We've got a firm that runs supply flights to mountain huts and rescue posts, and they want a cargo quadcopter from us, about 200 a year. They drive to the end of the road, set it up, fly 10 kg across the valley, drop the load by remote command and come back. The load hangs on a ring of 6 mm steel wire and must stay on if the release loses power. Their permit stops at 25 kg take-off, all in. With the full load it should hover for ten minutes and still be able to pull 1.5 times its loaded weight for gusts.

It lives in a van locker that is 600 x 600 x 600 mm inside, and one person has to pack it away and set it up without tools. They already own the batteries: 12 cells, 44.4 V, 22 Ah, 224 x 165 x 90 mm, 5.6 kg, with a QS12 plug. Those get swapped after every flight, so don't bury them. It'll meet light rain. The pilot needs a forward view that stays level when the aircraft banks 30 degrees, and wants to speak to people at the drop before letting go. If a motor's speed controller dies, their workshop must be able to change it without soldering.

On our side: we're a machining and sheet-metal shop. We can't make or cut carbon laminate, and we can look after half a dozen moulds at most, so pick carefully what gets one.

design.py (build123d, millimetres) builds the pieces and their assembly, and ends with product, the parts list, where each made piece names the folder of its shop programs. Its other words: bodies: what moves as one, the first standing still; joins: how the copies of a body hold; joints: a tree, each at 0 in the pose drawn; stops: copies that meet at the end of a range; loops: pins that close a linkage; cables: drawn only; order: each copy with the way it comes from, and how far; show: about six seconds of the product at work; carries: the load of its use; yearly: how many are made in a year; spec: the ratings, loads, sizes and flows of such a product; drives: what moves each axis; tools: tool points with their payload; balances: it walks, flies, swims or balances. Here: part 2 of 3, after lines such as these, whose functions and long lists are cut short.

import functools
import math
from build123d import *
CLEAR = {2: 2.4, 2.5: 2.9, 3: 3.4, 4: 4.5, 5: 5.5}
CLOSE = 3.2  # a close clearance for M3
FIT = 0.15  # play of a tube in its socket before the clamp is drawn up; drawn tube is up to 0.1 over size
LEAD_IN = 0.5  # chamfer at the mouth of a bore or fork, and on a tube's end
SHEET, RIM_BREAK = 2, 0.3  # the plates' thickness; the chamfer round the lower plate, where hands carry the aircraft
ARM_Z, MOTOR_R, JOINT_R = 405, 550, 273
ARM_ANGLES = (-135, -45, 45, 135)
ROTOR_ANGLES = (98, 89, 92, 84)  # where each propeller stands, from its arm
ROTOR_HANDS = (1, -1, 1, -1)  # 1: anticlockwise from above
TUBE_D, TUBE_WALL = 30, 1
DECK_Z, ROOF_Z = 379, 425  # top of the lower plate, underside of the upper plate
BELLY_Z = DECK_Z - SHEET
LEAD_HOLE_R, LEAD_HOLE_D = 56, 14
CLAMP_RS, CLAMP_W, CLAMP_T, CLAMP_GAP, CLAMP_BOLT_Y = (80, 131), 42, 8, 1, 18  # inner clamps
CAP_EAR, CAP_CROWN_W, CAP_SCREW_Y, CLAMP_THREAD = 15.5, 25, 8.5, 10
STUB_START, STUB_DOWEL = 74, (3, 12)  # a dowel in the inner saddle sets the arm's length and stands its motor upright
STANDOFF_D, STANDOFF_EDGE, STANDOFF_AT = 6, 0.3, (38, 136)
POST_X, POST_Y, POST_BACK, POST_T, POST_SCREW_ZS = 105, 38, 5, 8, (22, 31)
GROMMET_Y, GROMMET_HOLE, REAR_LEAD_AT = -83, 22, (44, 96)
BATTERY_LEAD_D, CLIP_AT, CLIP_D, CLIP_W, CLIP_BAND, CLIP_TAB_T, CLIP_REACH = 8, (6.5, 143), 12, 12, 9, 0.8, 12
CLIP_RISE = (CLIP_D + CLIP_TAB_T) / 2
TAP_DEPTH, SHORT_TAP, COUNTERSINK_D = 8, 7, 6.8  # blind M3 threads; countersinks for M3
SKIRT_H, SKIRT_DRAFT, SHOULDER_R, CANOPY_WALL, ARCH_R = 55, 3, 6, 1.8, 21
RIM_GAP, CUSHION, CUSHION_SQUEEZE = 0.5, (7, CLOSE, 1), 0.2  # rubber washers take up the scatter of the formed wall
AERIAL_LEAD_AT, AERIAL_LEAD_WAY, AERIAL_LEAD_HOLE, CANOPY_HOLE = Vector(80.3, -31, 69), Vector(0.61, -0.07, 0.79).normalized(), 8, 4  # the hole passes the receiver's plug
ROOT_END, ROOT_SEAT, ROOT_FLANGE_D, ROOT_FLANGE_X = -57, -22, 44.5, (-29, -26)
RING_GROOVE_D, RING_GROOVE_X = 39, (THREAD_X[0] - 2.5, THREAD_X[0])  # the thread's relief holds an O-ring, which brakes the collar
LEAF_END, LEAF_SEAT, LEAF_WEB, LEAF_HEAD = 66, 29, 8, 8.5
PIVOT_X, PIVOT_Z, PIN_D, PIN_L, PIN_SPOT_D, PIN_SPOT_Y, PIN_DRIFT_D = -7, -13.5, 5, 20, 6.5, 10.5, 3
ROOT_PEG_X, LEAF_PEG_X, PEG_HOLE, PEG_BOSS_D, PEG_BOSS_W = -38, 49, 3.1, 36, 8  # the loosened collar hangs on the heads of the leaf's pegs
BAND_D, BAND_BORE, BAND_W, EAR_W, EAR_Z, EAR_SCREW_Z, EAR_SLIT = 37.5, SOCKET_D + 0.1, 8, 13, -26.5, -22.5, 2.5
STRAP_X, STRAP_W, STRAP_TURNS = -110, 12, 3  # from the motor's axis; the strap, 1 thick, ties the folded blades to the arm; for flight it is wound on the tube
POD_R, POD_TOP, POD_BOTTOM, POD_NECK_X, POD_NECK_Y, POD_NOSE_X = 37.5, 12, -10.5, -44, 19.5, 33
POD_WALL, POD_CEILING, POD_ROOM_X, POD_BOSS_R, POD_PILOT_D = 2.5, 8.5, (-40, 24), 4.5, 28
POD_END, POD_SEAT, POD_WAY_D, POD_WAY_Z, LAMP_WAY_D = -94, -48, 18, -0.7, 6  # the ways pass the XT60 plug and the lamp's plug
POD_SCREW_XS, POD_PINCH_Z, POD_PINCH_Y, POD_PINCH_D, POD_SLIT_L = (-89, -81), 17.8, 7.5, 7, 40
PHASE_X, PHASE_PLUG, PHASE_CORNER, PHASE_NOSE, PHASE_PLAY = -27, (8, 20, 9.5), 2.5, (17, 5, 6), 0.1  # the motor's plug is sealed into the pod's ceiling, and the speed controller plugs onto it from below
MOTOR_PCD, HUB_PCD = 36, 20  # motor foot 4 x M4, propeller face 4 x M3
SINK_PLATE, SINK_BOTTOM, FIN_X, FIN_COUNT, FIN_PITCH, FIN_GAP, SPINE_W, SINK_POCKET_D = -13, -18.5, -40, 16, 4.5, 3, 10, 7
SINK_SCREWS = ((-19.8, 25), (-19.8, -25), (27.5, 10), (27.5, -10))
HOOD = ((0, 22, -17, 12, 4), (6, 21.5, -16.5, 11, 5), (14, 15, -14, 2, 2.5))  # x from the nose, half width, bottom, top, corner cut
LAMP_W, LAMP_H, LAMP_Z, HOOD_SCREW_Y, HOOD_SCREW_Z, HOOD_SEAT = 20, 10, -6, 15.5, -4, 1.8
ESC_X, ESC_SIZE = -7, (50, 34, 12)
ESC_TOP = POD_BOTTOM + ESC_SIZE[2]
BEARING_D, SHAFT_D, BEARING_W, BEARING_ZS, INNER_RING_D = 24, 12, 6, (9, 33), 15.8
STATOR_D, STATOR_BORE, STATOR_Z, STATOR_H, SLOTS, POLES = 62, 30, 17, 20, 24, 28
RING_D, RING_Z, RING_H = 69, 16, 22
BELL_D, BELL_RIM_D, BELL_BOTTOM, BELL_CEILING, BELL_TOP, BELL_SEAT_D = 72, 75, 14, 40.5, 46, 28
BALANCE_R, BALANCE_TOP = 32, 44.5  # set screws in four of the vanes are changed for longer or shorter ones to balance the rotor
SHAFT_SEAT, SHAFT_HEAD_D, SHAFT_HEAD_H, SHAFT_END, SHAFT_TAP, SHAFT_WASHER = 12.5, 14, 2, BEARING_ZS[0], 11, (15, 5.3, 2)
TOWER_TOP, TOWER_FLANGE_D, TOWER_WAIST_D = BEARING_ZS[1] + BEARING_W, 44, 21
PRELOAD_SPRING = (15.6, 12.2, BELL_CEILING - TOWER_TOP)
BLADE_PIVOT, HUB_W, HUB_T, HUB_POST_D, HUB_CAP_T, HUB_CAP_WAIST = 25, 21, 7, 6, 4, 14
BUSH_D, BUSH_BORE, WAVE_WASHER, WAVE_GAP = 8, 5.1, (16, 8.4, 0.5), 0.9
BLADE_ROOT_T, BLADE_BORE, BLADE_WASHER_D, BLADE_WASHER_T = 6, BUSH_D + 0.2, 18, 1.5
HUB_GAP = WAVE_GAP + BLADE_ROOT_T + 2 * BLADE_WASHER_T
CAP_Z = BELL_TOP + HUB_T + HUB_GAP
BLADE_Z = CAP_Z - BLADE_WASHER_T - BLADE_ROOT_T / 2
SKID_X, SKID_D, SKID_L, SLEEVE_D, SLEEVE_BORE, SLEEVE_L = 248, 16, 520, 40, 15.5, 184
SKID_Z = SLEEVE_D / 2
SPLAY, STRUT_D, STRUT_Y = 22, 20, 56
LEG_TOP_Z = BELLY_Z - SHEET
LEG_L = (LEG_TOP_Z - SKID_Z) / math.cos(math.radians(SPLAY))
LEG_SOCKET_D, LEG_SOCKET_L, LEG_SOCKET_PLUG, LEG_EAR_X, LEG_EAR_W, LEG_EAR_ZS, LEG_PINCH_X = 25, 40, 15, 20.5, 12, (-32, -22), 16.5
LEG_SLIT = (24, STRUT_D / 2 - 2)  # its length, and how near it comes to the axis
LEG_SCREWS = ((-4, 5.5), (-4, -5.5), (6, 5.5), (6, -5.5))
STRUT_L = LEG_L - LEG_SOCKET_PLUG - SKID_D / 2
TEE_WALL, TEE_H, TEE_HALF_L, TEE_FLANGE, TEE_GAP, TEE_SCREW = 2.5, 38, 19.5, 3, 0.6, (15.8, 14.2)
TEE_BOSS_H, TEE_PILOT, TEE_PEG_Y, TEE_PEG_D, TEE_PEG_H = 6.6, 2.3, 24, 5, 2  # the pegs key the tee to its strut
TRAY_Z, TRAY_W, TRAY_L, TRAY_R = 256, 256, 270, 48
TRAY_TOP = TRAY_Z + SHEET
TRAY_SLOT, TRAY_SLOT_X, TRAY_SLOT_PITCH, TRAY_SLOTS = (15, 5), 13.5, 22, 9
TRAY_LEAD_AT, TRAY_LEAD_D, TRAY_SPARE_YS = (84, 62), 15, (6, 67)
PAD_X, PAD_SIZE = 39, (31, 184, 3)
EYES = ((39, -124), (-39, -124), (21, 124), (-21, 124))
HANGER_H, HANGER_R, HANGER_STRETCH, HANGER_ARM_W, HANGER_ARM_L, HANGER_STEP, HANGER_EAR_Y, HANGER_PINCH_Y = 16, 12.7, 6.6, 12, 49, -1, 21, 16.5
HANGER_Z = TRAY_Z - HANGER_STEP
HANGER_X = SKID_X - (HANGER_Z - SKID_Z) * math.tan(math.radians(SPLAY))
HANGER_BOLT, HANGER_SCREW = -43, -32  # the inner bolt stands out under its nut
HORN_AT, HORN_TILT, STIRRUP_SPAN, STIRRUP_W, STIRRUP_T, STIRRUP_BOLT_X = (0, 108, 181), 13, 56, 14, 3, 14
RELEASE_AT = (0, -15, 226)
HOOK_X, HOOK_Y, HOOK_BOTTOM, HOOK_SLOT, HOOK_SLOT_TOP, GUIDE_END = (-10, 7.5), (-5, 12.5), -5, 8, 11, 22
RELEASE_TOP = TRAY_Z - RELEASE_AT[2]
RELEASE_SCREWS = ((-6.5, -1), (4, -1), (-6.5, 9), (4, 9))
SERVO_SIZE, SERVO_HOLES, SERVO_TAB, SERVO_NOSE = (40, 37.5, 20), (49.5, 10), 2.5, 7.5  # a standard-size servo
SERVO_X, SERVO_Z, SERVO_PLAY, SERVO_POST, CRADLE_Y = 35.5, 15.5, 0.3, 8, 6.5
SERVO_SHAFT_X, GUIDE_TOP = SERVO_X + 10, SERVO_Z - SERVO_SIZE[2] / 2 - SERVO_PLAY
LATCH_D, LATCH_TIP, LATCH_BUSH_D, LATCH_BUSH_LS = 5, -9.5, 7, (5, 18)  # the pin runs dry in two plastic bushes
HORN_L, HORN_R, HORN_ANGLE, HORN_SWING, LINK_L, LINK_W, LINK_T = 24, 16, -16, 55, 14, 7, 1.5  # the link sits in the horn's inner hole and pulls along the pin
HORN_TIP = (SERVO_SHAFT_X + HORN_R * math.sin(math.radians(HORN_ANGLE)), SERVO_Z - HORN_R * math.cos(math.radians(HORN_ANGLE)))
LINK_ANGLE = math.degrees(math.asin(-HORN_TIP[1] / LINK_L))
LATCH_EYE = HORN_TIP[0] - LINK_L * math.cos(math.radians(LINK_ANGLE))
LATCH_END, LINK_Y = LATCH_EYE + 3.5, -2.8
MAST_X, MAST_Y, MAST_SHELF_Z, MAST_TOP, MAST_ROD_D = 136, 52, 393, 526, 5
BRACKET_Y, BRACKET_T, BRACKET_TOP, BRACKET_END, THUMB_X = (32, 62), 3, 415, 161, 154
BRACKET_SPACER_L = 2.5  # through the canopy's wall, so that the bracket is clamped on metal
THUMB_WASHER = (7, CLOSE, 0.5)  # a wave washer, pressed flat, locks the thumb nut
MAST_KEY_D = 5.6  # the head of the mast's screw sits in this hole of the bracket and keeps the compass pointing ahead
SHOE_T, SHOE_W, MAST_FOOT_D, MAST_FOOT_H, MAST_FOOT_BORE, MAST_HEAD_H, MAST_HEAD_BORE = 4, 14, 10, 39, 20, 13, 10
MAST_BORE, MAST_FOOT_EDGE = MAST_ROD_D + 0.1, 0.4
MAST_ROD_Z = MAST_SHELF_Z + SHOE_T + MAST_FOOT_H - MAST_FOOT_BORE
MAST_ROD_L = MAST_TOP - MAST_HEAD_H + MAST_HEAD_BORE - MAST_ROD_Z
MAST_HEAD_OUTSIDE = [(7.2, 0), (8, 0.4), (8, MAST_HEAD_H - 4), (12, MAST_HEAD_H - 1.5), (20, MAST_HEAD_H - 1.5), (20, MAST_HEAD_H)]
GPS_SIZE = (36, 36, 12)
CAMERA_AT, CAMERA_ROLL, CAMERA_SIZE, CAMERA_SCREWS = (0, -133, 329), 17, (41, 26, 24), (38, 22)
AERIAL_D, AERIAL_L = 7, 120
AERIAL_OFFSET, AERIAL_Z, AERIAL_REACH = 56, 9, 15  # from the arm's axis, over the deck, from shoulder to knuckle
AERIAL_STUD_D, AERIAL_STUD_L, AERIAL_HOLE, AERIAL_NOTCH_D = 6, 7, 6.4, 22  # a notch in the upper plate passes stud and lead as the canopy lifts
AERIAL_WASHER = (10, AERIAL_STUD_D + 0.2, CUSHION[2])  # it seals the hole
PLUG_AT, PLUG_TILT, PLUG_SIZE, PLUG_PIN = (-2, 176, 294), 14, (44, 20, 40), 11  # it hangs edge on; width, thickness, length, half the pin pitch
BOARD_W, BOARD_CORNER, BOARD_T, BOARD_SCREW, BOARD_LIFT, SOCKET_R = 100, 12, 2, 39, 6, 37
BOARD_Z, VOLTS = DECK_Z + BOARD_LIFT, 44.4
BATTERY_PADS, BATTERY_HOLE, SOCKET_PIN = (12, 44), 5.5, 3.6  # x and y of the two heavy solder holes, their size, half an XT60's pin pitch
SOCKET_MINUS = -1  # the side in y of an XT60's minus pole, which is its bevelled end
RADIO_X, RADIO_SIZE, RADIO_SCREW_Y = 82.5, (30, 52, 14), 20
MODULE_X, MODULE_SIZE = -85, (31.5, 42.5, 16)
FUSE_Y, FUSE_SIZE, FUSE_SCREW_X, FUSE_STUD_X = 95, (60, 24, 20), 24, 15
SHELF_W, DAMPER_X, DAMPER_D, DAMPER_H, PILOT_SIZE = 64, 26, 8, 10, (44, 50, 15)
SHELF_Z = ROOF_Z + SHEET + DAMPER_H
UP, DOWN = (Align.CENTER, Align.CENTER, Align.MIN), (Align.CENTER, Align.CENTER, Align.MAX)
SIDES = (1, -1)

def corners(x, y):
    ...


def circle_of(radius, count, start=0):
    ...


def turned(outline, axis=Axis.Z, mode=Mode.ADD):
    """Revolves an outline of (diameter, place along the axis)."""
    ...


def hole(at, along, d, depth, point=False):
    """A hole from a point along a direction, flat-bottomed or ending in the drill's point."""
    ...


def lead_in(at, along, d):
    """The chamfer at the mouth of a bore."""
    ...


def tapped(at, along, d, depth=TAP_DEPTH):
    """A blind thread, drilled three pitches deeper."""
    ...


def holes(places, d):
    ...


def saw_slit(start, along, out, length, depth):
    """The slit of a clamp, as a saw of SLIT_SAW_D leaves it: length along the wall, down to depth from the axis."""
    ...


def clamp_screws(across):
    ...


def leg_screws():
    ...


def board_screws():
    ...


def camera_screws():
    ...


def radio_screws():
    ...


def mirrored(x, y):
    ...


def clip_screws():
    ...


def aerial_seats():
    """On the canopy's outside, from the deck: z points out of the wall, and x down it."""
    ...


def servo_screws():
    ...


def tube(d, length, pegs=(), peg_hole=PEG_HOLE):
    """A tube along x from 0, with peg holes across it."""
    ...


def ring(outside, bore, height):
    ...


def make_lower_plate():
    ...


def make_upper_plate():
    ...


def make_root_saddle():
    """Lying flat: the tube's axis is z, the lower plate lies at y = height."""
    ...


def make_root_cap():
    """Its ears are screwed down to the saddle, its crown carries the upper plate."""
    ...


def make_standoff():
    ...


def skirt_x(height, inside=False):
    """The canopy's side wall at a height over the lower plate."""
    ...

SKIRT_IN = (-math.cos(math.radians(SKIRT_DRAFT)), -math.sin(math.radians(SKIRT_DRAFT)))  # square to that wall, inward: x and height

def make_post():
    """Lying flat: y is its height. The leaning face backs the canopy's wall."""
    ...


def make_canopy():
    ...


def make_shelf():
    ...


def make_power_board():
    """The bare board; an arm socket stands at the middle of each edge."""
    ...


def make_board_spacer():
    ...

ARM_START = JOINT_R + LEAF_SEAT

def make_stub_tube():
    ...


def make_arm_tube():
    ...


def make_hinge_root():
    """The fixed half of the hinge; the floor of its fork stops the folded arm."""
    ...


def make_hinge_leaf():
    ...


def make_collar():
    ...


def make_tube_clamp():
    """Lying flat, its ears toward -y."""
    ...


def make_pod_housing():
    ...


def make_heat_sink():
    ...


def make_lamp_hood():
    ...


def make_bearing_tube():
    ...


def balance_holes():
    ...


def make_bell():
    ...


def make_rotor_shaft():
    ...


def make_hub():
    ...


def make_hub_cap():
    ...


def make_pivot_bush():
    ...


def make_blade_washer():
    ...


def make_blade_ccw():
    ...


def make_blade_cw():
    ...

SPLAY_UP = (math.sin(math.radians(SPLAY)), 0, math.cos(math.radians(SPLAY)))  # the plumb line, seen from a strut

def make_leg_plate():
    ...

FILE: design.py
def make_leg_socket():
    """Along its strut; the slanted end lies against the leg plate."""
    seat = Plane((0, 0, 0), x_dir=(SPLAY_UP[2], 0, -SPLAY_UP[0]), z_dir=SPLAY_UP)
    with BuildPart() as part:
        with Locations((0, 0, -LEG_SOCKET_L)):
            Cylinder(LEG_SOCKET_D / 2, LEG_SOCKET_L + 10, align=UP)
        with BuildSketch(Plane.XY.offset(LEG_EAR_ZS[0])) as ear:
            Circle(LEG_SOCKET_D / 2)
            Rectangle(LEG_EAR_X, LEG_EAR_W, align=(Align.MIN, Align.CENTER))
            fillet(ear.vertices().group_by(Axis.X)[-2], 3.2)
            fillet(ear.vertices().group_by(Axis.X)[-1], 1)
        extrude(amount=LEG_EAR_ZS[1] - LEG_EAR_ZS[0])
        split(bisect_by=seat, keep=Keep.BOTTOM)
        hole((0, 0, -LEG_SOCKET_L), (0, 0, 1), STRUT_D + FIT, LEG_SOCKET_L - LEG_SOCKET_PLUG)
        lead_in((0, 0, -LEG_SOCKET_L), (0, 0, 1), STRUT_D + FIT)
        saw_slit((0, 0, -LEG_SOCKET_L), (0, 0, 1), (1, 0, 0), *LEG_SLIT)
        hole((LEG_PINCH_X, 0, sum(LEG_EAR_ZS) / 2), (0, 1, 0), CLEAR[3], LEG_EAR_W)
        hole((LEG_PINCH_X, 0, sum(LEG_EAR_ZS) / 2), (0, -1, 0), 3, LEG_EAR_W)
        for x, y in LEG_SCREWS:
            tapped(seat.from_local_coords((x, y, 0)), -seat.z_dir, 3, SHORT_TAP)
    return part.part


STRUT_PEG, STRUT_PEG_HOLE = TEE_PEG_Y - SKID_D / 2, TEE_PEG_D + 0.3


def make_strut():
    """Its upper end is chamfered, to find hanger and socket."""
    with BuildPart() as part:
        add(tube(STRUT_D, STRUT_L, [STRUT_PEG], STRUT_PEG_HOLE))
        chamfer(part.faces().sort_by(Axis.X)[-1].outer_wire().edges(), LEAD_IN)
    return part.part


def make_skid():
    return tube(SKID_D, SKID_L)


def make_skid_sleeve():
    with BuildPart() as part:
        with BuildSketch(Plane.YZ):
            Circle(SLEEVE_D / 2)
            Circle(SLEEVE_BORE / 2, mode=Mode.SUBTRACT)
        extrude(amount=SLEEVE_L)
    return part.part


def tee_form(wall):
    """The two crossing tubes of a tee, a wall thicker than strut and skid."""
    lean = math.tan(math.radians(1.5))
    top, end = TEE_H + 5 * (not wall), TEE_HALF_L + 5 * (not wall)
    with BuildPart() as part:
        turned([(0, -end), (SKID_D + 2 * wall, -end), (SKID_D + 2 * wall, end), (0, end)], Axis.X)
        with BuildSketch(Plane.XY):
            Polygon((0, 0), (6 + wall, 0), (STRUT_D / 2 + wall, SKID_D / 2 - wall / 2), (STRUT_D / 2 + wall, top), (0, top), align=None)
        revolve(axis=Axis.Y)
        if wall:
            with BuildSketch(Plane.XY):
                Polygon((-end, -20), (end, -20), (end, top), (-end, top), align=None)
            extrude(amount=20, taper=math.degrees(math.atan(lean)), mode=Mode.INTERSECT)
    return part.part


def make_tee_half():
    """Lying open side down: the skid runs along x, the strut along y."""
    x, y = TEE_SCREW
    with BuildPart() as part:
        add(tee_form(TEE_WALL))
        with BuildSketch():
            Polygon((TEE_HALF_L - 0.2, 0), (TEE_HALF_L - 0.2, y + 3), (STRUT_D / 2 + 1, TEE_H - 4), (-STRUT_D / 2 - 1, TEE_H - 4), (0.2 - TEE_HALF_L, y + 3), (0.2 - TEE_HALF_L, 0), align=None)
        extrude(amount=TEE_GAP / 2 + TEE_FLANGE, taper=1.5)
        with BuildSketch():
            SlotCenterPoint((2 - x, y - 2), (-x, y), 6.2)
        extrude(amount=TEE_BOSS_H, taper=1.5)
        add(tee_form(0), mode=Mode.SUBTRACT)
        with Locations((0, TEE_PEG_Y, STRUT_D / 2 + 0.5)):
            Cone(TEE_PEG_D / 2 - 0.1, TEE_PEG_D / 2, TEE_PEG_H + 0.5, align=DOWN)
        split(bisect_by=Plane.XY.offset(TEE_GAP / 2), keep=Keep.TOP)
        hole((x, y, 0), (0, 0, 1), CLOSE, TEE_BOSS_H)
        hole((-x, y, 0), (0, 0, 1), TEE_PILOT, TEE_BOSS_H)
    return part.part


# ---------------------------------------------------------------- tray

def release_screws():
    return [(RELEASE_AT[0] + x, RELEASE_AT[1] + y) for x, y in RELEASE_SCREWS]


def make_tray():
    with BuildPart() as part:
        with BuildSketch():
            RectangleRounded(TRAY_W, TRAY_L, TRAY_R)
            with GridLocations(2 * TRAY_SLOT_X, TRAY_SLOT_PITCH, 2, TRAY_SLOTS):
                SlotOverall(*TRAY_SLOT, mode=Mode.SUBTRACT)
            holes(corners(*TRAY_LEAD_AT), TRAY_LEAD_D)
            holes(corners(HANGER_X + HANGER_BOLT, STRUT_Y) + corners(HANGER_X + HANGER_SCREW, STRUT_Y) + list(EYES), CLEAR[4])
            holes([(s * STIRRUP_BOLT_X, HORN_AT[1]) for s in SIDES] + [(0, y) for y in TRAY_SPARE_YS], CLEAR[4])
            holes(release_screws(), CLEAR[3])
        extrude(amount=SHEET)
    return part.part


def make_tray_hanger():
    with BuildPart() as part:
        with BuildSketch() as outline:
            SlotCenterToCenter(HANGER_STRETCH, 2 * HANGER_R)
            Rectangle(EAR_W, HANGER_EAR_Y, align=(Align.CENTER, Align.MIN))
            fillet(outline.vertices().group_by(Axis.Y)[-2], 3.2)
            fillet(outline.vertices().group_by(Axis.Y)[-1], 1)
        extrude(amount=HANGER_H / 2, both=True)
        with BuildSketch(Plane.XY.offset(-HANGER_H / 2)) as arm:
            SlotCenterToCenter(HANGER_STRETCH, 2 * HANGER_R)
            Rectangle(HANGER_ARM_L, HANGER_ARM_W, align=(Align.MAX, Align.CENTER))
            fillet(arm.vertices().group_by(Axis.X)[1], 3.2)
            fillet(arm.vertices().group_by(Axis.X)[0], 4)
        extrude(amount=HANGER_H / 2 + HANGER_STEP)
        strut = Vector(-SPLAY_UP[0], 0, SPLAY_UP[2])
        hole(strut * -20, strut, STRUT_D + FIT, 40)
        Box(EAR_SLIT, 30, 30, align=(Align.CENTER, Align.MIN, Align.CENTER), mode=Mode.SUBTRACT)
        hole((0, HANGER_PINCH_Y, 0), (1, 0, 0), CLEAR[3], EAR_W)
        hole((0, HANGER_PINCH_Y, 0), (-1, 0, 0), 3, EAR_W)
        hole((HANGER_BOLT, 0, 0), (0, 0, -1), CLEAR[4], HANGER_H)
        hole((HANGER_SCREW, 0, 0), (0, 0, -1), 4, HANGER_H)
    return part.part


def make_battery_pad():
    with BuildPart() as part:
        with BuildSketch():
            RectangleRounded(*PAD_SIZE[:2], 2)
        extrude(amount=PAD_SIZE[2])
    return part.part


STIRRUP_DROP = TRAY_Z - HORN_AT[2]


def make_stirrup():
    """The loudspeaker's U bracket; z = 0 lies against the tray."""
    half = STIRRUP_SPAN / 2
    with BuildPart() as part:
        with BuildSketch(Plane.XZ) as section:
            Rectangle(STIRRUP_SPAN + 2 * STIRRUP_T, STIRRUP_DROP + STIRRUP_W / 2, align=(Align.CENTER, Align.MAX))
            fillet(section.vertices().group_by(Axis.Y)[-1], 2 * STIRRUP_T)
            with Locations((0, -STIRRUP_T - 50)):
                RectangleRounded(STIRRUP_SPAN, 100, STIRRUP_T, mode=Mode.SUBTRACT)
        extrude(amount=STIRRUP_W / 2, both=True)
        hole((-half - 5, 0, -STIRRUP_DROP), (1, 0, 0), CLEAR[4], STIRRUP_SPAN + 10)
        for s in SIDES:
            hole((s * STIRRUP_BOLT_X, 0, 0), (0, 0, -1), CLEAR[4], STIRRUP_T)
    return part.part


def make_release_frame():
    """A slotted block for the load ring, a bushed guide for the pin and a cradle for the servo."""
    left, right = (SERVO_X - s * (SERVO_SIZE[0] / 2 + SERVO_PLAY) for s in SIDES)
    with BuildPart() as part:
        with BuildSketch(Plane.XZ.offset(-HOOK_Y[1])) as hook:
            Polygon((HOOK_X[0], HOOK_BOTTOM), (GUIDE_END, HOOK_BOTTOM), (GUIDE_END, GUIDE_TOP), (HOOK_X[1], GUIDE_TOP), (HOOK_X[1], RELEASE_TOP), (HOOK_X[0], RELEASE_TOP), align=None)
            fillet([v for v in hook.vertices() if v.Y < RELEASE_TOP - 1 and (v.X, v.Y) != (GUIDE_END, HOOK_BOTTOM)], 2.1)
        extrude(amount=HOOK_Y[1] - HOOK_Y[0])
        with BuildSketch(Plane.XZ.offset(-HOOK_Y[1])) as cradle:
            Polygon((0, HOOK_BOTTOM), (GUIDE_END, HOOK_BOTTOM), (GUIDE_END + 6, 0), (right + SERVO_POST, 0), (right + SERVO_POST, RELEASE_TOP), (right, RELEASE_TOP), (right, GUIDE_TOP),
                    (left, GUIDE_TOP), (left, RELEASE_TOP), (0, RELEASE_TOP), align=None)
            fillet([v for v in cradle.vertices() if HOOK_BOTTOM + 1 < v.Y < RELEASE_TOP - 1], 2.1)
        extrude(amount=HOOK_Y[1] - CRADLE_Y)
        with BuildSketch(Plane.XZ):
            with Locations((0, HOOK_SLOT_TOP - 15)):
                SlotOverall(30, HOOK_SLOT, rotation=90)
        extrude(amount=20, both=True, mode=Mode.SUBTRACT)
        hole((HOOK_X[0], 0, 0), (1, 0, 0), LATCH_BUSH_D, GUIDE_END - HOOK_X[0])
        for x, y in RELEASE_SCREWS:
            tapped((x, y, RELEASE_TOP), (0, 0, -1), 3, SHORT_TAP)
        for x, z in servo_screws():
            hole((x, CRADLE_Y, z), (0, 1, 0), 3, HOOK_Y[1] - CRADLE_Y)
    return part.part


LATCH_OUTSIDE = [(LATCH_D - 1.6, LATCH_TIP), (LATCH_D - 0.05, LATCH_TIP + 0.8), (LATCH_D - 0.05, LATCH_END)]


def make_release_pin():
    with BuildPart() as part:
        turned([(0, LATCH_TIP), *LATCH_OUTSIDE, (0, LATCH_END)], Axis.X)
        hole((LATCH_EYE, -5, 0), (0, 1, 0), 2, 10)
    return part.part


def make_release_link():
    with BuildPart() as part:
        with BuildSketch():
            SlotCenterPoint((LINK_L / 2, 0), (0, 0), LINK_W)
            holes([(0, 0)], 2.2)
            holes([(LINK_L, 0)], CLOSE)
        extrude(amount=LINK_T)
    return part.part


# ---------------------------------------------------------------- mast

BRACKET_Z = MAST_SHELF_Z - BRACKET_T
BRACKET_HEEL = skirt_x(BRACKET_Z - DECK_Z, True) - BRACKET_SPACER_L / SKIRT_IN[0]
BRACKET_LEG = (BRACKET_TOP - BRACKET_Z) / math.cos(math.radians(SKIRT_DRAFT))


def make_mast_bracket():
    """An angle whose upright leg leans with the canopy's wall; the origin is its heel."""
    reach, wall = BRACKET_END - BRACKET_HEEL, Vector(SKIRT_IN[1], -SKIRT_IN[0])
    out = Vector(wall.Y, -wall.X)
    with BuildPart() as part:
        with BuildSketch(Plane.XZ.offset(-BRACKET_Y[1])) as section:
            knee = (out + wall * ((1 - out.Y) / wall.Y)) * BRACKET_T
            Polygon((0, 0), (reach, 0), (reach, BRACKET_T), knee, wall * BRACKET_LEG + out * BRACKET_T, wall * BRACKET_LEG, align=None)
            fillet(section.vertices().sort_by_distance(knee)[0], BRACKET_T)
            fillet(section.vertices().sort_by_distance((0, 0, 0))[0], 2 * BRACKET_T)
        extrude(amount=BRACKET_Y[1] - BRACKET_Y[0])
        hole((THUMB_X - BRACKET_HEEL, MAST_Y, 0), (0, 0, 1), 3, BRACKET_T)
        hole((MAST_X - BRACKET_HEEL, MAST_Y, 0), (0, 0, 1), MAST_KEY_D, BRACKET_T)
        for z in POST_SCREW_ZS:
            hole((skirt_x(z, True) - BRACKET_HEEL, POST_Y, DECK_Z + z - BRACKET_Z), (-SKIRT_IN[0], 0, -SKIRT_IN[1]), CLEAR[3], 8)
    return part.part


def make_bracket_spacer():
    return ring(STANDOFF_D, CLOSE, BRACKET_SPACER_L)


def make_mast_shoe():
    with BuildPart() as part:
        with BuildSketch():
            SlotCenterPoint(((THUMB_X - MAST_X) / 2, 0), (0, 0), SHOE_W)
            holes([(0, 0), (THUMB_X - MAST_X, 0)], CLOSE)
        extrude(amount=SHOE_T)
    return part.part


def make_mast_foot():
    with BuildPart() as part:
        Cylinder(MAST_FOOT_D / 2, MAST_FOOT_H, align=UP)
        chamfer(part.edges().filter_by(GeomType.CIRCLE), MAST_FOOT_EDGE)
        hole((0, 0, MAST_FOOT_H), (0, 0, -1), MAST_BORE, MAST_FOOT_BORE, point=True)
        tapped((0, 0, 0), (0, 0, 1), 3)
    return part.part


def make_mast_rod():
    with BuildPart() as part:
        Cylinder(MAST_ROD_D / 2, MAST_ROD_L, align=UP)
    return part.part


def make_mast_head():
    with BuildPart() as part:
        turned([(0, 0), *MAST_HEAD_OUTSIDE, (0, MAST_HEAD_H)])
        hole((0, 0, 0), (0, 0, 1), MAST_BORE, MAST_HEAD_BORE, point=True)
    return part.part


# ---------------------------------------------------------------- bought units

def block(size, radius, edge=0):
    with BuildPart() as part:
        with BuildSketch():
            RectangleRounded(*size[:2], radius)
        extrude(amount=size[2])
        if edge:
            fillet(part.faces().sort_by(Axis.Z)[-1].edges(), edge)
    return part.part


def make_stator():
    with BuildPart() as part:
        with BuildSketch():
            Circle(STATOR_D / 2)
            with PolarLocations(STATOR_D / 2 - 4.5, SLOTS, 180 / SLOTS):
                Rectangle(10, 1.8, mode=Mode.SUBTRACT)
            Circle(STATOR_BORE / 2, mode=Mode.SUBTRACT)
        extrude(amount=STATOR_H)
        with PolarLocations(STATOR_D / 2 - 5, SLOTS):
            with Locations((0, 0, STATOR_H / 2)):
                Box(7, 5.4, STATOR_H + 5)
    return part.part


def make_magnet_ring():
    with BuildPart() as part:
        add(ring(RING_D, RING_D - 2.6, RING_H))
        with PolarLocations(STATOR_D / 2 + 1.5, POLES):
            with Locations((0, 0, RING_H / 2)):
                Box(2, 5.6, STATOR_H)
    return part.part


def phase_nose(grip=0):
    """The keyed nose of the motor's plug, which points down from z = 0."""
    width, height, length = PHASE_NOSE
    return extrude(keyed(width + grip, height + grip).moved(Rot(0, 90, 0)), length, dir=(0, 0, -1), mode=Mode.PRIVATE)


def make_phase_plug():
    with BuildPart() as part:
        add(block(PHASE_PLUG, PHASE_CORNER))
        add(phase_nose(0.04))
    return part.part


def make_speed_controller():
    with BuildPart() as part:
        add(block(ESC_SIZE, 3, 1))
        add(phase_nose().moved(Pos(PHASE_X - ESC_X, 0, ESC_SIZE[2])), mode=Mode.SUBTRACT)
    return part.part


def make_lamp():
    with BuildPart() as part:
        with BuildSketch(Plane.YZ):
            RectangleRounded(LAMP_W, LAMP_H, 2)
        extrude(amount=HOOD[-1][0] + 1.5)
        fillet(part.faces().sort_by(Axis.X)[-1].edges(), 1.4)
    return part.part


def make_receiver():
    return block(GPS_SIZE, 4, 1.5)


def make_flight_controller():
    return block(PILOT_SIZE, 4, 1.5)


def make_power_module():
    return block(MODULE_SIZE, 3, 1)


def make_current_sensor():
    return ring(18, 10, 6)


def make_radio():
    with BuildPart() as part:
        add(block(RADIO_SIZE, 3, 1))
        for s in SIDES:
            hole((0, s * RADIO_SCREW_Y, 0), (0, 0, 1), 3, 7)
    return part.part


def make_main_fuse():
    with BuildPart() as part:
        add(block(FUSE_SIZE, 3, 1.5))
        for s in SIDES:
            hole((s * FUSE_SCREW_X, 0, 0), (0, 0, 1), 3, 7)
    return part.part


def make_damper():
    with BuildPart() as part:
        turned([(0, 0), (DAMPER_D, 0), (DAMPER_D, 2), (DAMPER_D - 1.5, DAMPER_H / 2), (DAMPER_D, DAMPER_H - 2), (DAMPER_D, DAMPER_H), (0, DAMPER_H)])
        hole((0, 0, 0), (0, 0, 1), 3, 4.5)
        hole((0, 0, DAMPER_H), (0, 0, -1), 3, 4.5)
    return part.part


def grommet(d, wall=SHEET):
    """For a hole of d."""
    with BuildPart() as part:
        turned([(d - 4, -1.5), (d + 4, -1.5), (d + 4, 0), (d, 0), (d, wall), (d + 4, wall), (d + 4, wall + 1.5), (d - 4, wall + 1.5)])
    return part.part


def bush(d, length):
    """A flanged rubber sleeve for a bore of d."""
    with BuildPart() as part:
        turned([(d - 3, -1), (d + 2, -1), (d + 2, 0), (d + 0.3, 0), (d + 0.3, length), (d - 3, length)])
    return part.part


def keyed(width, height, side=1):
    """The section of a keyed plug: the end on that side is bevelled, so it goes in one way only."""
    with BuildSketch(Plane.YZ) as section:
        Rectangle(width, height)
        chamfer([v for v in section.vertices() if v.X * side > 0], height / 4)
    return section.sketch


def make_arm_socket():  # XT60 socket
    with BuildPart() as part:
        with Locations((-2, 0, 0)):
            Box(17, 15.6, 8.2, align=(Align.MIN, Align.CENTER, Align.CENTER))
        extrude(keyed(13, 6, SOCKET_MINUS).moved(Pos(15, 0, 0)), -7, mode=Mode.SUBTRACT)
    return part.part


def make_arm_plug():  # XT60 plug
    with BuildPart() as part:
        extrude(keyed(15.6, 8.2, SOCKET_MINUS), 8)
        extrude(keyed(13.04, 6.04, SOCKET_MINUS), -7)
    return part.part


def make_battery_plug():
    """The pin half; the pack, which is live, has the sockets. Its mouth is toward +x."""
    width, thickness, length = PLUG_SIZE
    with BuildPart() as part:
        extrude(keyed(width, thickness), length / 2, both=True)
        extrude(keyed(width - 3, thickness - 3).moved(Pos(length / 2, 0, 0)), -length / 2, mode=Mode.SUBTRACT)
        with BuildSketch(Plane.YZ):
            with GridLocations(2 * PLUG_PIN, 0, 2, 1):
                Circle(5)
        extrude(amount=length / 2 - 2)
    return part.part


def make_aerial():
    """Its stud points to -z; the whip hangs plumb from the knuckle."""
    with BuildPart() as part:
        turned([(0, -AERIAL_STUD_L), (AERIAL_STUD_D, -AERIAL_STUD_L), (AERIAL_STUD_D, 0), (9, 0), (9, AERIAL_REACH + 4), (7, AERIAL_REACH + 5), (0, AERIAL_REACH + 5)])
        with BuildSketch(Plane((0, 0, AERIAL_REACH), z_dir=(-SKIRT_IN[0], 0, SKIRT_IN[1]))):
            Circle(AERIAL_D / 2)
        extrude(amount=AERIAL_L)
        chamfer(part.faces().sort_by(Axis.X)[-1].edges(), 1.5)
    return part.part


CAMERA_RISE = BELLY_Z - CAMERA_AT[2]


def make_camera_mount():
    """A damped plate, a neck and the roll motor, from the roll axis."""
    back = CAMERA_SIZE[1] / 2
    with BuildPart() as part:
        for z in (CAMERA_RISE - 2, CAMERA_RISE - 8):
            with BuildSketch(Plane.XY.offset(z)):
                RectangleRounded(50, 34, 5)
            extrude(amount=2)
        with Locations(*[(x, y, CAMERA_RISE - 7) for x, y in corners(CAMERA_SCREWS[0] / 2, CAMERA_SCREWS[1] / 2)]):
            Cylinder(4.5, 6, align=UP)
        with BuildSketch(Plane.XY.offset(CAMERA_RISE - 22)):
            with Locations((0, 4)):
                RectangleRounded(24, 36, 7)
        extrude(amount=14)
        with BuildSketch(Plane.XZ.offset(-back)):
            Circle(12)
            Rectangle(14, CAMERA_RISE - 20, align=(Align.CENTER, Align.MIN))
        extrude(amount=-8)
        hole((0, back, 0), (0, 1, 0), 6.1, 6)
        hole((0, -14, CAMERA_RISE - 15), (0, 1, 0), 7, 1.5)
        for x, y in corners(CAMERA_SCREWS[0] / 2, CAMERA_SCREWS[1] / 2):
            hole((x, y, CAMERA_RISE), (0, 0, -1), 3, 7)
    return part.part


def make_camera_head():
    """A case with an end cap on its right and a lid seam, a lens in a bezel, and a lamp beside it."""
    w, depth, h = CAMERA_SIZE
    front, cap_x, lid_z, seam = (depth - 0.4) / 2, w / 2 - 6, h / 2 - 5, 0.6
    with BuildPart() as part:
        Box(w, 2 * front, h)
        fillet(part.edges(), 2.5)
        with BuildSketch(Plane.YZ.offset(cap_x)):
            Rectangle(2 * depth, 2 * h)
            RectangleRounded(2 * front - 2 * seam, h - 2 * seam, 2, mode=Mode.SUBTRACT)
        extrude(amount=seam, mode=Mode.SUBTRACT)
        with Locations((cap_x, -front, lid_z)):
            Box(w, 2 * seam, seam, align=(Align.MAX, Align.CENTER, Align.CENTER), mode=Mode.SUBTRACT)
        with BuildSketch(Plane.XZ):
            with Locations((-3, -2.5)):
                Circle(7)
        extrude(amount=front + 1)
        with BuildSketch(Plane.XZ):
            with Locations((-3, -4)):
                Circle(5)
            with Locations((-14, -5.5)):
                Circle(3.5)
        extrude(amount=depth / 2 + 2)
        hole((-3, -depth / 2 - 2, -4), (0, 1, 0), 8, 1)
        with BuildSketch(Plane.XZ):
            Circle(3)
        extrude(amount=-depth / 2 - 5.8)
    return part.part

def make_loudspeaker():
    """A reflex horn along x, from its pivot."""
    with BuildPart() as part:
        with BuildSketch(Plane.XY):
            with BuildLine():
                Polyline((41, 42), (43, 42), (43, 39))
                ThreePointArc((43, 39), (32, 30), (22, 26))
                Polyline((22, 26), (24, 23), (24, 21), (4, 19), (4, 11), (22, 9), (27, 5), (28, 0), (-32, 0), (-32, 20), (-27, 26), (9, 26))
                ThreePointArc((9, 26), (27, 32), (41, 42))
            make_face()
        revolve(axis=Axis.X)
        with BuildSketch(Plane.XZ):
            Circle(3.9)
        extrude(amount=STIRRUP_SPAN / 2, both=True)
        for s in SIDES:
            hole((0, s * STIRRUP_SPAN / 2, 0), (0, -s, 0), 4, 8)
    return part.part


def make_servo():
    """y = 0 is the front of its tabs."""
    w, depth, h = SERVO_SIZE
    with BuildPart() as part:
        with BuildSketch(Plane.XZ.offset(SERVO_NOSE)):
            RectangleRounded(w, h, 1.8)
        extrude(amount=-depth)
        with BuildSketch(Plane.XZ):
            RectangleRounded(SERVO_HOLES[0] + 5, h - 1.5, 1.8)
            holes(corners(SERVO_HOLES[0] / 2, SERVO_HOLES[1] / 2), 4)
        extrude(amount=-SERVO_TAB)
        with BuildSketch(Plane.XZ.offset(SERVO_NOSE)):
            with Locations((SERVO_SHAFT_X - SERVO_X, 0)):
                Circle(6.5)
        extrude(amount=1.8)
        hole((SERVO_SHAFT_X - SERVO_X, -SERVO_NOSE - 1.8, 0), (0, 1, 0), 6, 6)
    return part.part


def make_servo_horn():
    """The servo's output shaft with its 25-tooth horn, which points down."""
    with BuildPart() as part:
        with BuildSketch(Plane.XZ):
            with Locations((0, -HORN_L)):
                Circle(3.3)
            Circle(4.5)
            make_hull()
        extrude(amount=-3.5)
        for d, depth in ((14, 5.5), (5.9, 11.5)):
            with BuildSketch(Plane.XZ):
                Circle(d / 2)
            extrude(amount=-depth)
        for radius in (HORN_R, HORN_L):
            hole((0, 0, -radius), (0, 1, 0), 3, 3.5)
    return part.part


def latch_bush(length):
    with BuildPart() as part:
        add(ring(LATCH_BUSH_D + 0.04, LATCH_D + 0.02, length))
        chamfer(part.edges().filter_by(GeomType.CIRCLE), 0.3)
    return part.part


def make_eye_bolt():
    with BuildPart() as part:
        turned([(0, -10), (4, -10), (4, 0), (9, 0), (8, 2.5), (4, 4.5), (0, 4.5)])
        with Locations((0, 0, 12)):
            Torus(7.8, 1.7, rotation=(90, 0, 0))
    return part.part


# ---------------------------------------------------------------- standard parts

def screw(head, d, length):
    """ISO 4762 "cap", ISO 7380 "button" or ISO 10642 "sunk"."""
    shank = [(0, -length), (0.76 * d, -length), (d, 0.12 * d - length)]
    across, high, key = {"cap": ({2: 3.8, 3: 5.5, 4: 7}.get(d), d, {2: 1.5, 3: 2.5, 4: 3}.get(d)), "button": (1.9 * d, 0.55 * d, {3: 2, 4: 2.5, 5: 3}.get(d)), "sunk": (2.24 * d, 0, 2)}[head]
    outline = {"cap": [(d, 0), (across, 0), (across, 0.9 * high), (0.9 * across, high)],
               "button": [(d, 0), (across, 0), (across, 0.15 * high), (0.9 * across, 0.4 * high), (0.7 * across, 0.75 * high), (0.45 * across, high)],
               "sunk": [(d, -0.62 * d), (across, 0)]}[head]
    with BuildPart() as part:
        turned(shank + outline + [(0, high)])
        with BuildSketch(Plane.XY.offset(high)):
            RegularPolygon(key / 2, 6, major_radius=False)
        extrude(amount=-0.4 * d, mode=Mode.SUBTRACT)
    return part.part


def bearing_ring(rim, gap=0):
    race, middle = INNER_RING_D + gap, BEARING_W / 2
    with BuildPart() as part:
        turned([(rim, 0), (race, 0), (race, middle - 0.6), (race - 1.2, middle), (race, middle + 0.6), (race, BEARING_W), (rim, BEARING_W)])
    return part.part


def make_set_screw():
    """M3 x 4."""
    with BuildPart() as part:
        turned([(0, -4), (2, -4), (3, -3.5), (3, 0), (0, 0)])
        with BuildSketch():
            RegularPolygon(0.75, 6, major_radius=False)
        extrude(amount=-1.5, mode=Mode.SUBTRACT)
    return part.part


def make_tapping_screw():
    """2.9 x 9.5, pan head."""
    with BuildPart() as part:
        turned([(0, -9.5), (0.6, -9.5), (2.9, -7.2), (2.9, 0), (5.5, 0), (5.5, 1.4), (3.6, 2.4), (0, 2.4)])
        with Locations((0, 0, 2.4)):
            Box(2.8, 0.7, 2.4, mode=Mode.SUBTRACT)
            Box(0.7, 2.8, 2.4, mode=Mode.SUBTRACT)
    return part.part


def nut(d, flats, height, collar=0):
    with BuildPart() as part:
        with BuildSketch():
            RegularPolygon(flats / 2, 6, major_radius=False)
        extrude(amount=height)
        if collar:
            with Locations((0, 0, height)):
                Cone(0.47 * flats, 0.4 * flats, collar, align=UP)
        hole((0, 0, 0), (0, 0, 1), d, height + collar)
    return part.part


def make_hexagon_bolt():
    """M4 x 8."""
    with BuildPart() as part:
        turned([(0, -8), (3, -8), (4, -7.5), (4, 0), (0, 0)])
        with BuildSketch():
            RegularPolygon(3.5, 6, major_radius=False)
        extrude(amount=2.8)
    return part.part


def make_thumb_nut():
    with BuildPart() as part:
        turned([(3, 0), (6, 0), (6, 3.9), (12, 3.9), (12, 6.9), (3, 6.9)])
    return part.part


def make_lead_clip():
    """A rubber-lined loop along y, drawn shut; its two tabs lie on z = 0, toward +x."""
    with BuildPart() as part:
        with BuildSketch():
            SlotCenterPoint((CLIP_REACH / 2, 0), (0, 0), CLIP_BAND)
            holes([(CLIP_REACH, 0)], CLEAR[4])
        extrude(amount=CLIP_TAB_T)
        with BuildSketch(Plane.XZ):
            with Locations((0, CLIP_RISE)):
                Circle(CLIP_D / 2)
                Circle(BATTERY_LEAD_D / 2, mode=Mode.SUBTRACT)
        extrude(amount=CLIP_W / 2, both=True)
    return part.part


def dowel(d, length):
    with BuildPart() as part:
        Cylinder(d / 2, length, align=UP)
        chamfer(part.edges().filter_by(GeomType.CIRCLE), d / 10)
    return part.part


def make_o_ring():
    with BuildPart() as part:
        Torus(RING_GROOVE_D / 2 + 1, 1)
    return part.part


# ---------------------------------------------------------------- places

def facing(at, way):
    """A screw's or nut's place: it bears at a point, and its head looks along way."""
    return Plane(at, z_dir=way).location


X, Y, Z = Vector(1, 0, 0), Vector(0, 1, 0), Vector(0, 0, 1)
ARMS = [Pos(0, 0, ARM_Z) * Rot(0, 0, angle) for angle in ARM_ANGLES]
HINGES = [arm * Pos(JOINT_R, 0, 0) for arm in ARMS]
PODS = [arm * Pos(MOTOR_R, 0, 0) for arm in ARMS]
ROTORS = [pod * Rot(0, 0, angle) for pod, angle in zip(PODS, ROTOR_ANGLES)]
PIVOTS = [[rotor * Rot(0, 0, turn) * Pos(BLADE_PIVOT, 0, BLADE_Z) for turn in (0, 180)] for rotor in ROTORS]
ON_EDGE = Plane.YZ.location  # stands a flat-lying clamp across its tube
BANDS = [hinge * Pos(x, 0, 0) * ON_EDGE for hinge in HINGES for x in (ROOT_END + BAND_W / 2, LEAF_END - BAND_W / 2)]
HALVES = [Rot(0, 0, 0), Rot(0, 0, 180)]
LEGS = [half * Pos(SKID_X, end * STRUT_Y, SKID_Z) * Rot(0, -SPLAY, 0) for half in HALVES for end in SIDES]
TEES = [leg * ON_EDGE * Rot(0, turn, 0) for leg in LEGS for turn in (0, 180)]
HANGERS = [half * Pos(HANGER_X, end * STRUT_Y, HANGER_Z) for half in HALVES for end in SIDES]
POSTS = [half * Pos(POST_X, end * POST_Y, DECK_Z) for half in HALVES for end in SIDES]
SKIRT_OUT = Vector(-SKIRT_IN[0], 0, -SKIRT_IN[1])
SKIRT_SCREWS = [post * facing((skirt_x(z, True) - POST_X, 0, z), SKIRT_OUT) for post in POSTS for z in POST_SCREW_ZS]
SOCKETS = [Rot(0, 0, angle) * Pos(SOCKET_R, 0, BOARD_Z + BOARD_T + 4.1) for angle in ARM_ANGLES]
BOARD = Pos(0, 0, BOARD_Z) * Rot(0, 0, 45)
RELEASE = Pos(RELEASE_AT)
SPEAKER = Pos(HORN_AT) * Rot(0, 0, -90) * Rot(0, HORN_TILT, 0)
PLUG = Pos(PLUG_AT) * Rot(0, 90 + PLUG_TILT, 0)
CLIPS = [Pos(x, y, DECK_Z) * half for (x, y), half in zip(mirrored(*CLIP_AT), HALVES)]
AERIALS = [Pos(0, 0, DECK_Z) * seat.location for seat in aerial_seats()]


def on_top(places, z):
    return [Pos(x, y, z) for x, y in places]


def under(places, z):
    return [facing((x, y, z), -Z) for x, y in places]


if __name__ == "__main__":
    cap, button = functools.cache(functools.partial(screw, "cap")), functools.cache(functools.partial(screw, "button"))
    m3_nut, m4_nut = nut(3, 5.5, 2.4, 1.6), nut(4, 7, 3.2, 1.8)

    def copies(piece, places):
        return [place * piece for place in places]

    def each(frames, *places):
        return [frame * place for frame in frames for place in places]

    assembly = Compound(children=[
        Pos(0, 0, BELLY_Z) * make_lower_plate(),  # Lower plate-1
        Pos(0, 0, ROOF_Z) * make_upper_plate(),  # Upper plate-1
        Pos(0, 0, DECK_Z) * make_canopy(),  # Canopy-1
        *copies(make_root_saddle(), each(ARMS, *[Pos(r, 0, 0) * ON_EDGE * Rot(0, 0, 180) for r in CLAMP_RS])),  # Root saddle
        *copies(dowel(*STUB_DOWEL), each(ARMS, Pos(CLAMP_RS[0], 0, DECK_Z - ARM_Z))),  # Stub dowel
        *copies(make_root_cap(), each(ARMS, *[Pos(r, 0, 0) * ON_EDGE for r in CLAMP_RS])),  # Root cap
        *copies(cap(3, 25), on_top(clamp_screws(CLAMP_BOLT_Y), ARM_Z + CAP_EAR)),  # Root clamp screw
        *copies(button(3, 8), under(clamp_screws(CLAMP_BOLT_Y), BELLY_Z)),  # Saddle screw
        *copies(make_standoff(), on_top(corners(*STANDOFF_AT), DECK_Z)),  # Standoff
        *copies(make_post(), each(POSTS, Pos(0, POST_T / 2, 0) * Rot(90, 0, 0))),  # Post
        *copies(button(3, 8), under(corners(*STANDOFF_AT), BELLY_Z)),  # Standoff screw
        *copies(button(3, 10), under(corners(POST_X, POST_Y), LEG_TOP_Z)),  # Post screw
        *copies(button(3, 8), on_top(corners(*STANDOFF_AT) + corners(POST_X, POST_Y) + clamp_screws(CAP_SCREW_Y), ROOF_Z + SHEET)),  # Roof screw
        *copies(ring(*CUSHION), each(SKIRT_SCREWS[2:], Pos(0, 0, CANOPY_WALL))),  # Canopy washer
        *copies(button(3, 8), each(SKIRT_SCREWS[2:], Pos(0, 0, CANOPY_WALL + CUSHION[2] - CUSHION_SQUEEZE))),  # Canopy screw
        Pos(0, GROMMET_Y, BELLY_Z) * grommet(GROMMET_HOLE),  # Grommet-1
        facing(AERIAL_LEAD_AT + Z * DECK_Z - AERIAL_LEAD_WAY * SHEET, AERIAL_LEAD_WAY) * grommet(AERIAL_LEAD_HOLE),  # Canopy grommet-1
        *copies(grommet(LEAD_HOLE_D), on_top(circle_of(LEAD_HOLE_R, 4, 45), ROOF_Z) + on_top(mirrored(*REAR_LEAD_AT), BELLY_Z)),  # Small grommet
        *copies(make_lead_clip(), CLIPS),  # Lead clip
        *copies(button(4, 10), under(clip_screws(), BELLY_Z)),  # Lead clip screw
        *copies(m4_nut, on_top(clip_screws(), DECK_Z + CLIP_TAB_T)),  # Lead clip nut
        Pos(0, FUSE_Y, DECK_Z) * make_main_fuse(),  # Main fuse-1
        *copies(button(3, 8), under(mirrored(FUSE_SCREW_X, FUSE_Y), BELLY_Z)),  # Fuse screw
        BOARD * make_power_board(),  # Power board-1
        *copies(make_board_spacer(), on_top(board_screws(), DECK_Z)),  # Board spacer
        *copies(button(3, 16), on_top(board_screws(), BOARD_Z + BOARD_T)),  # Board screw
        *copies(m3_nut, under(board_screws(), BELLY_Z)),  # Board nut
        *copies(make_arm_socket(), SOCKETS),  # Arm socket
        *copies(make_arm_plug(), each(SOCKETS, Pos(15, 0, 0))),  # Arm plug
        PLUG * make_battery_plug(),  # Battery plug-1
        Pos(MODULE_X, 0, DECK_Z) * make_power_module(),  # Power module-1
        Pos(*BATTERY_PADS, BOARD_Z + BOARD_T) * make_current_sensor(),  # Current sensor-1
        Pos(RADIO_X, 0, DECK_Z) * make_radio(),  # Radio-1
        *copies(button(3, 8), under(radio_screws(), BELLY_Z)),  # Radio screw
        *copies(ring(*AERIAL_WASHER), AERIALS),  # Aerial washer
        *copies(make_aerial(), each(AERIALS, Pos(0, 0, AERIAL_WASHER[2] - CUSHION_SQUEEZE))),  # Aerial
        *copies(nut(AERIAL_STUD_D, 10, 3.2), each(AERIALS, facing((0, 0, -CANOPY_WALL), -Z))),  # Aerial nut
        Pos(CAMERA_AT) * make_camera_mount(),  # Camera mount-1
        Pos(CAMERA_AT) * Rot(0, CAMERA_ROLL, 0) * make_camera_head(),  # Camera head-1
        *copies(button(3, 8), on_top(camera_screws(), DECK_Z)),  # Camera screw
        *copies(make_damper(), on_top(corners(DAMPER_X, DAMPER_X), ROOF_Z + SHEET)),  # Damper
        *copies(button(3, 6), under(corners(DAMPER_X, DAMPER_X), ROOF_Z) + on_top(corners(DAMPER_X, DAMPER_X), SHELF_Z + SHEET)),  # Damper screw
        Pos(0, 0, SHELF_Z) * make_shelf(),  # Shelf-1
        Pos(0, 0, SHELF_Z + SHEET) * make_flight_controller(),  # Flight controller-1
        Pos(BRACKET_HEEL, 0, BRACKET_Z) * make_mast_bracket(),  # Mast bracket-1
        *copies(make_bracket_spacer(), SKIRT_SCREWS[:2]),  # Bracket spacer
        *copies(button(3, 12), each(SKIRT_SCREWS[:2], Pos(0, 0, BRACKET_SPACER_L + BRACKET_T))),  # Bracket screw
        Pos(MAST_X, MAST_Y, MAST_SHELF_Z) * make_mast_shoe(),  # Mast shoe-1
        facing((THUMB_X, MAST_Y, BRACKET_Z), -Z) * button(3, 14),  # Thumb stud-1
        Pos(THUMB_X, MAST_Y, MAST_SHELF_Z + SHOE_T) * ring(*THUMB_WASHER),  # Thumb washer-1
        Pos(THUMB_X, MAST_Y, MAST_SHELF_Z + SHOE_T + THUMB_WASHER[2]) * make_thumb_nut(),  # Thumb nut-1
        facing((MAST_X, MAST_Y, MAST_SHELF_Z), -Z) * cap(3, 10),  # Mast screw-1
        Pos(MAST_X, MAST_Y, MAST_SHELF_Z + SHOE_T) * make_mast_foot(),  # Mast foot-1
        Pos(MAST_X, MAST_Y, MAST_ROD_Z) * make_mast_rod(),  # Mast rod-1
        Pos(MAST_X, MAST_Y, MAST_TOP - MAST_HEAD_H) * make_mast_head(),  # Mast head-1
        Pos(MAST_X, MAST_Y, MAST_TOP) * make_receiver(),  # Satellite receiver-1
        *copies(make_stub_tube(), each(ARMS, Pos(STUB_START, 0, 0))),  # Stub tube
        *copies(bush(TUBE_D - 2 * TUBE_WALL, 8), each(ARMS, facing((STUB_START, 0, 0), X))),  # Tube end bush
        *copies(make_hinge_root(), HINGES),  # Hinge root
        *copies(make_hinge_leaf(), HINGES),  # Hinge leaf
        *copies(dowel(PIN_D, PIN_L), each(HINGES, facing((PIVOT_X, -PIN_L / 2, PIVOT_Z), Y))),  # Hinge pin
        *copies(make_o_ring(), each(HINGES, facing((sum(RING_GROOVE_X) / 2, 0, 0), X))),  # Friction ring
        *copies(make_collar(), HINGES),  # Collar
        *copies(make_tube_clamp(), BANDS),  # Tube clamp
        *copies(cap(3, 12), each(BANDS, facing((EAR_W / 2, EAR_SCREW_Z, 0), X))),  # Tube clamp screw
        *copies(button(3, 4), each(HINGES, *[facing((x, s * PEG_BOSS_D / 2, 0), Y * s) for x in (ROOT_PEG_X, LEAF_PEG_X) for s in SIDES])),  # Peg screw
        *copies(make_arm_tube(), each(ARMS, Pos(ARM_START, 0, 0))),  # Arm tube
        *copies(ring(TUBE_D + 2 * STRAP_TURNS, TUBE_D, STRAP_W), each(PODS, facing((STRAP_X, 0, 0), X))),  # Blade strap
        *copies(make_pod_housing(), PODS),  # Pod housing
        *copies(button(3, 6), each(PODS, *[facing((x, s * POD_NECK_Y, 0), Y * s) for s in SIDES for x in POD_SCREW_XS])),  # Pod peg screw
        *copies(cap(3, 16), each(PODS, *[facing((x, POD_PINCH_Y, POD_PINCH_Z), Y) for x in POD_SCREW_XS])),  # Pod clamp screw
        *copies(bush(POD_WAY_D, POD_ROOM_X[0] - POD_SEAT), each(PODS, facing((POD_SEAT, 0, POD_WAY_Z), X))),  # Cable bush
        *copies(make_heat_sink(), PODS),  # Heat sink
        *copies(cap(3, 8), each(PODS, *under(SINK_SCREWS, SINK_PLATE))),  # Heat sink screw
        *copies(make_speed_controller(), each(PODS, Pos(ESC_X, 0, POD_BOTTOM))),  # Speed controller
        *copies(make_phase_plug(), each(PODS, Pos(PHASE_X, 0, ESC_TOP))),  # Phase plug
        *copies(make_lamp_hood(), each(PODS, Pos(POD_NOSE_X, 0, 0))),  # Lamp hood
        *copies(make_lamp(), each(PODS, Pos(POD_NOSE_X, 0, LAMP_Z))),  # Lamp
        *copies(cap(3, 10), each(PODS, *[facing((POD_NOSE_X + HOOD_SEAT, s * HOOD_SCREW_Y, HOOD_SCREW_Z), X) for s in SIDES])),  # Hood screw
        *copies(make_bearing_tube(), PODS),  # Bearing tube
        *copies(button(4, 8), each(PODS, *under(circle_of(MOTOR_PCD / 2, 4, 45), POD_CEILING))),  # Motor screw
        *copies(make_stator(), each(PODS, Pos(0, 0, STATOR_Z))),  # Stator
        *copies(bearing_ring(BEARING_D, 0.06), each(PODS, *[Pos(0, 0, z) for z in BEARING_ZS])),  # Bearing outer ring
        *copies(bearing_ring(SHAFT_D), each(ROTORS, *[Pos(0, 0, z) for z in BEARING_ZS])),  # Bearing inner ring
        *copies(ring(*PRELOAD_SPRING), each(ROTORS, Pos(0, 0, TOWER_TOP))),  # Preload spring
        *copies(make_rotor_shaft(), ROTORS),  # Rotor shaft
        *copies(make_bell(), ROTORS),  # Bell
        *copies(make_set_screw(), each(ROTORS, *on_top(balance_holes(), BALANCE_TOP))),  # Balance screw
        *copies(make_magnet_ring(), each(ROTORS, Pos(0, 0, RING_Z))),  # Magnet ring
        *copies(ring(*SHAFT_WASHER), each(ROTORS, Pos(0, 0, BEARING_ZS[0] - SHAFT_WASHER[2]))),  # Shaft washer
        *copies(button(5, 10), each(ROTORS, facing((0, 0, BEARING_ZS[0] - SHAFT_WASHER[2]), -Z))),  # Shaft screw
        *copies(make_hub(), each(ROTORS, Pos(0, 0, BELL_TOP))),  # Hub
        *copies(screw("sunk", 3, 12), each(ROTORS, *on_top([(0, s * HUB_PCD / 2) for s in SIDES], BELL_TOP + HUB_T - 0.04))),  # Hub screw
        *copies(make_hub_cap(), each(ROTORS, Pos(0, 0, CAP_Z))),  # Hub cap
        *copies(button(3, 25), each(ROTORS, *on_top([(s * HUB_PCD / 2, 0) for s in SIDES], CAP_Z + HUB_CAP_T))),  # Hub cap screw
        *copies(button(5, 20), each(ROTORS, *on_top([(s * BLADE_PIVOT, 0) for s in SIDES], CAP_Z + HUB_CAP_T))),  # Pivot screw
        *copies(make_pivot_bush(), each(sum(PIVOTS, []), Pos(0, 0, CAP_Z - HUB_GAP - BLADE_Z))),  # Pivot bush
        *copies(ring(*WAVE_WASHER), each(sum(PIVOTS, []), Pos(0, 0, CAP_Z - HUB_GAP - BLADE_Z))),  # Wave washer
        *copies(make_blade_washer(), each(sum(PIVOTS, []), Pos(0, 0, -BLADE_ROOT_T / 2 - BLADE_WASHER_T), Pos(0, 0, BLADE_ROOT_T / 2))),  # Blade washer
        *copies(make_blade_ccw(), PIVOTS[0] + PIVOTS[2]),  # Blade CCW
        *copies(make_blade_cw(), PIVOTS[1] + PIVOTS[3]),  # Blade CW
        *copies(make_leg_plate(), each(HALVES, Pos(0, 0, LEG_TOP_Z))),  # Leg plate
        *copies(make_leg_socket(), each(LEGS, Pos(0, 0, LEG_L))),  # Leg socket
        *copies(button(3, 10), on_top(leg_screws(), DECK_Z)),  # Leg screw
        *copies(cap(3, 12), each(LEGS, facing((LEG_PINCH_X, LEG_EAR_W / 2, LEG_L + sum(LEG_EAR_ZS) / 2), Y))),  # Leg clamp screw
        *copies(make_strut(), each(LEGS, Pos(0, 0, SKID_D / 2) * Rot(0, -90, 0) * Rot(90, 0, 0))),  # Strut
        *copies(make_tee_half(), TEES),  # Tee half
        *copies(make_tapping_screw(), each(TEES, Pos(*TEE_SCREW, TEE_GAP / 2 + TEE_FLANGE))),  # Tee screw
        *copies(make_skid(), each(HALVES, Pos(SKID_X, -SKID_L / 2, SKID_Z) * Rot(0, 0, 90))),  # Skid
        *copies(make_skid_sleeve(), each(HALVES, *[Pos(SKID_X, s * SKID_L / 2, SKID_Z) * Rot(0, 0, -90 * s) for s in SIDES])),  # Skid sleeve
        *copies(make_tray_hanger(), HANGERS),  # Tray hanger
        *copies(cap(3, 12), each(HANGERS, facing((EAR_W / 2, HANGER_PINCH_Y, 0), X))),  # Hanger clamp screw
        Pos(0, 0, TRAY_Z) * make_tray(),  # Tray-1
        *copies(cap(4, 25), each(HANGERS, Pos(HANGER_BOLT, 0, HANGER_STEP + SHEET))),  # Tray bolt
        *copies(m4_nut, each(HANGERS, facing((HANGER_BOLT, 0, -HANGER_H / 2), -Z))),  # Tray nut
        *copies(make_hexagon_bolt(), each(HANGERS, Pos(HANGER_SCREW, 0, HANGER_STEP + SHEET))),  # Tray screw
        *copies(make_battery_pad(), on_top([(s * PAD_X, 0) for s in SIDES], TRAY_TOP)),  # Battery pad
        *copies(make_eye_bolt(), on_top(EYES, TRAY_TOP)),  # Eye bolt
        *copies(m4_nut, under(EYES, TRAY_Z)),  # Eye nut
        Pos(0, HORN_AT[1], TRAY_Z) * make_stirrup(),  # Stirrup-1
        *copies(button(4, 12), on_top(mirrored(STIRRUP_BOLT_X, HORN_AT[1]), TRAY_TOP)),  # Stirrup bolt
        *copies(m4_nut, under(mirrored(STIRRUP_BOLT_X, HORN_AT[1]), TRAY_Z - STIRRUP_T)),  # Stirrup nut
        SPEAKER * make_loudspeaker(),  # Loudspeaker-1
        *copies(button(4, 10), [facing(Vector(HORN_AT) + X * s * (STIRRUP_SPAN / 2 + STIRRUP_T), X * s) for s in SIDES]),  # Loudspeaker screw
        RELEASE * make_release_frame(),  # Release frame-1
        *copies(button(3, 8), on_top(release_screws(), TRAY_TOP)),  # Release screw
        RELEASE * Pos(SERVO_X, HOOK_Y[1], SERVO_Z) * make_servo(),  # Servo-1
        *copies(button(3, 8), [RELEASE * facing((x, HOOK_Y[1] + SERVO_TAB, z), Y) for x, z in servo_screws()]),  # Servo screw
        RELEASE * Pos(SERVO_SHAFT_X, LINK_Y + 0.3, SERVO_Z) * Rot(0, -HORN_ANGLE, 0) * make_servo_horn(),  # Servo horn-1
        RELEASE * facing((-HOOK_SLOT / 2, 0, 0), -X) * latch_bush(LATCH_BUSH_LS[0]),  # Tip bush-1
        RELEASE * facing((HOOK_SLOT / 2, 0, 0), X) * latch_bush(LATCH_BUSH_LS[1]),  # Guide bush-1
        RELEASE * make_release_pin(),  # Release pin-1
        RELEASE * Pos(LATCH_EYE, LINK_Y, 0) * Rot(0, LINK_ANGLE, 0) * Rot(90, 0, 0) * make_release_link(),  # Release link-1
        RELEASE * facing((LATCH_EYE, LINK_Y - LINK_T - 0.2, 0), -Y) * cap(2, 6),  # Link screw-1
        RELEASE * facing((HORN_TIP[0], LINK_Y - LINK_T - 0.2, HORN_TIP[1]), -Y) * button(3, 5),  # Horn screw-1
    ])


# ---------------------------------------------------------------- the product

def names(piece, first, count=1):
    return [f"{piece}-{n}" for n in range(first, first + count)]


def of(k, piece, count=1):
    """The copies of a piece that belong to arm or leg k."""
    return names(piece, k * count + 1, count)


def one(k, piece):
    return f"{piece}-{k + 1}"


def blades(k):
    return of(k // 2, "Blade CCW" if ROTOR_HANDS[k] > 0 else "Blade CW", 2)
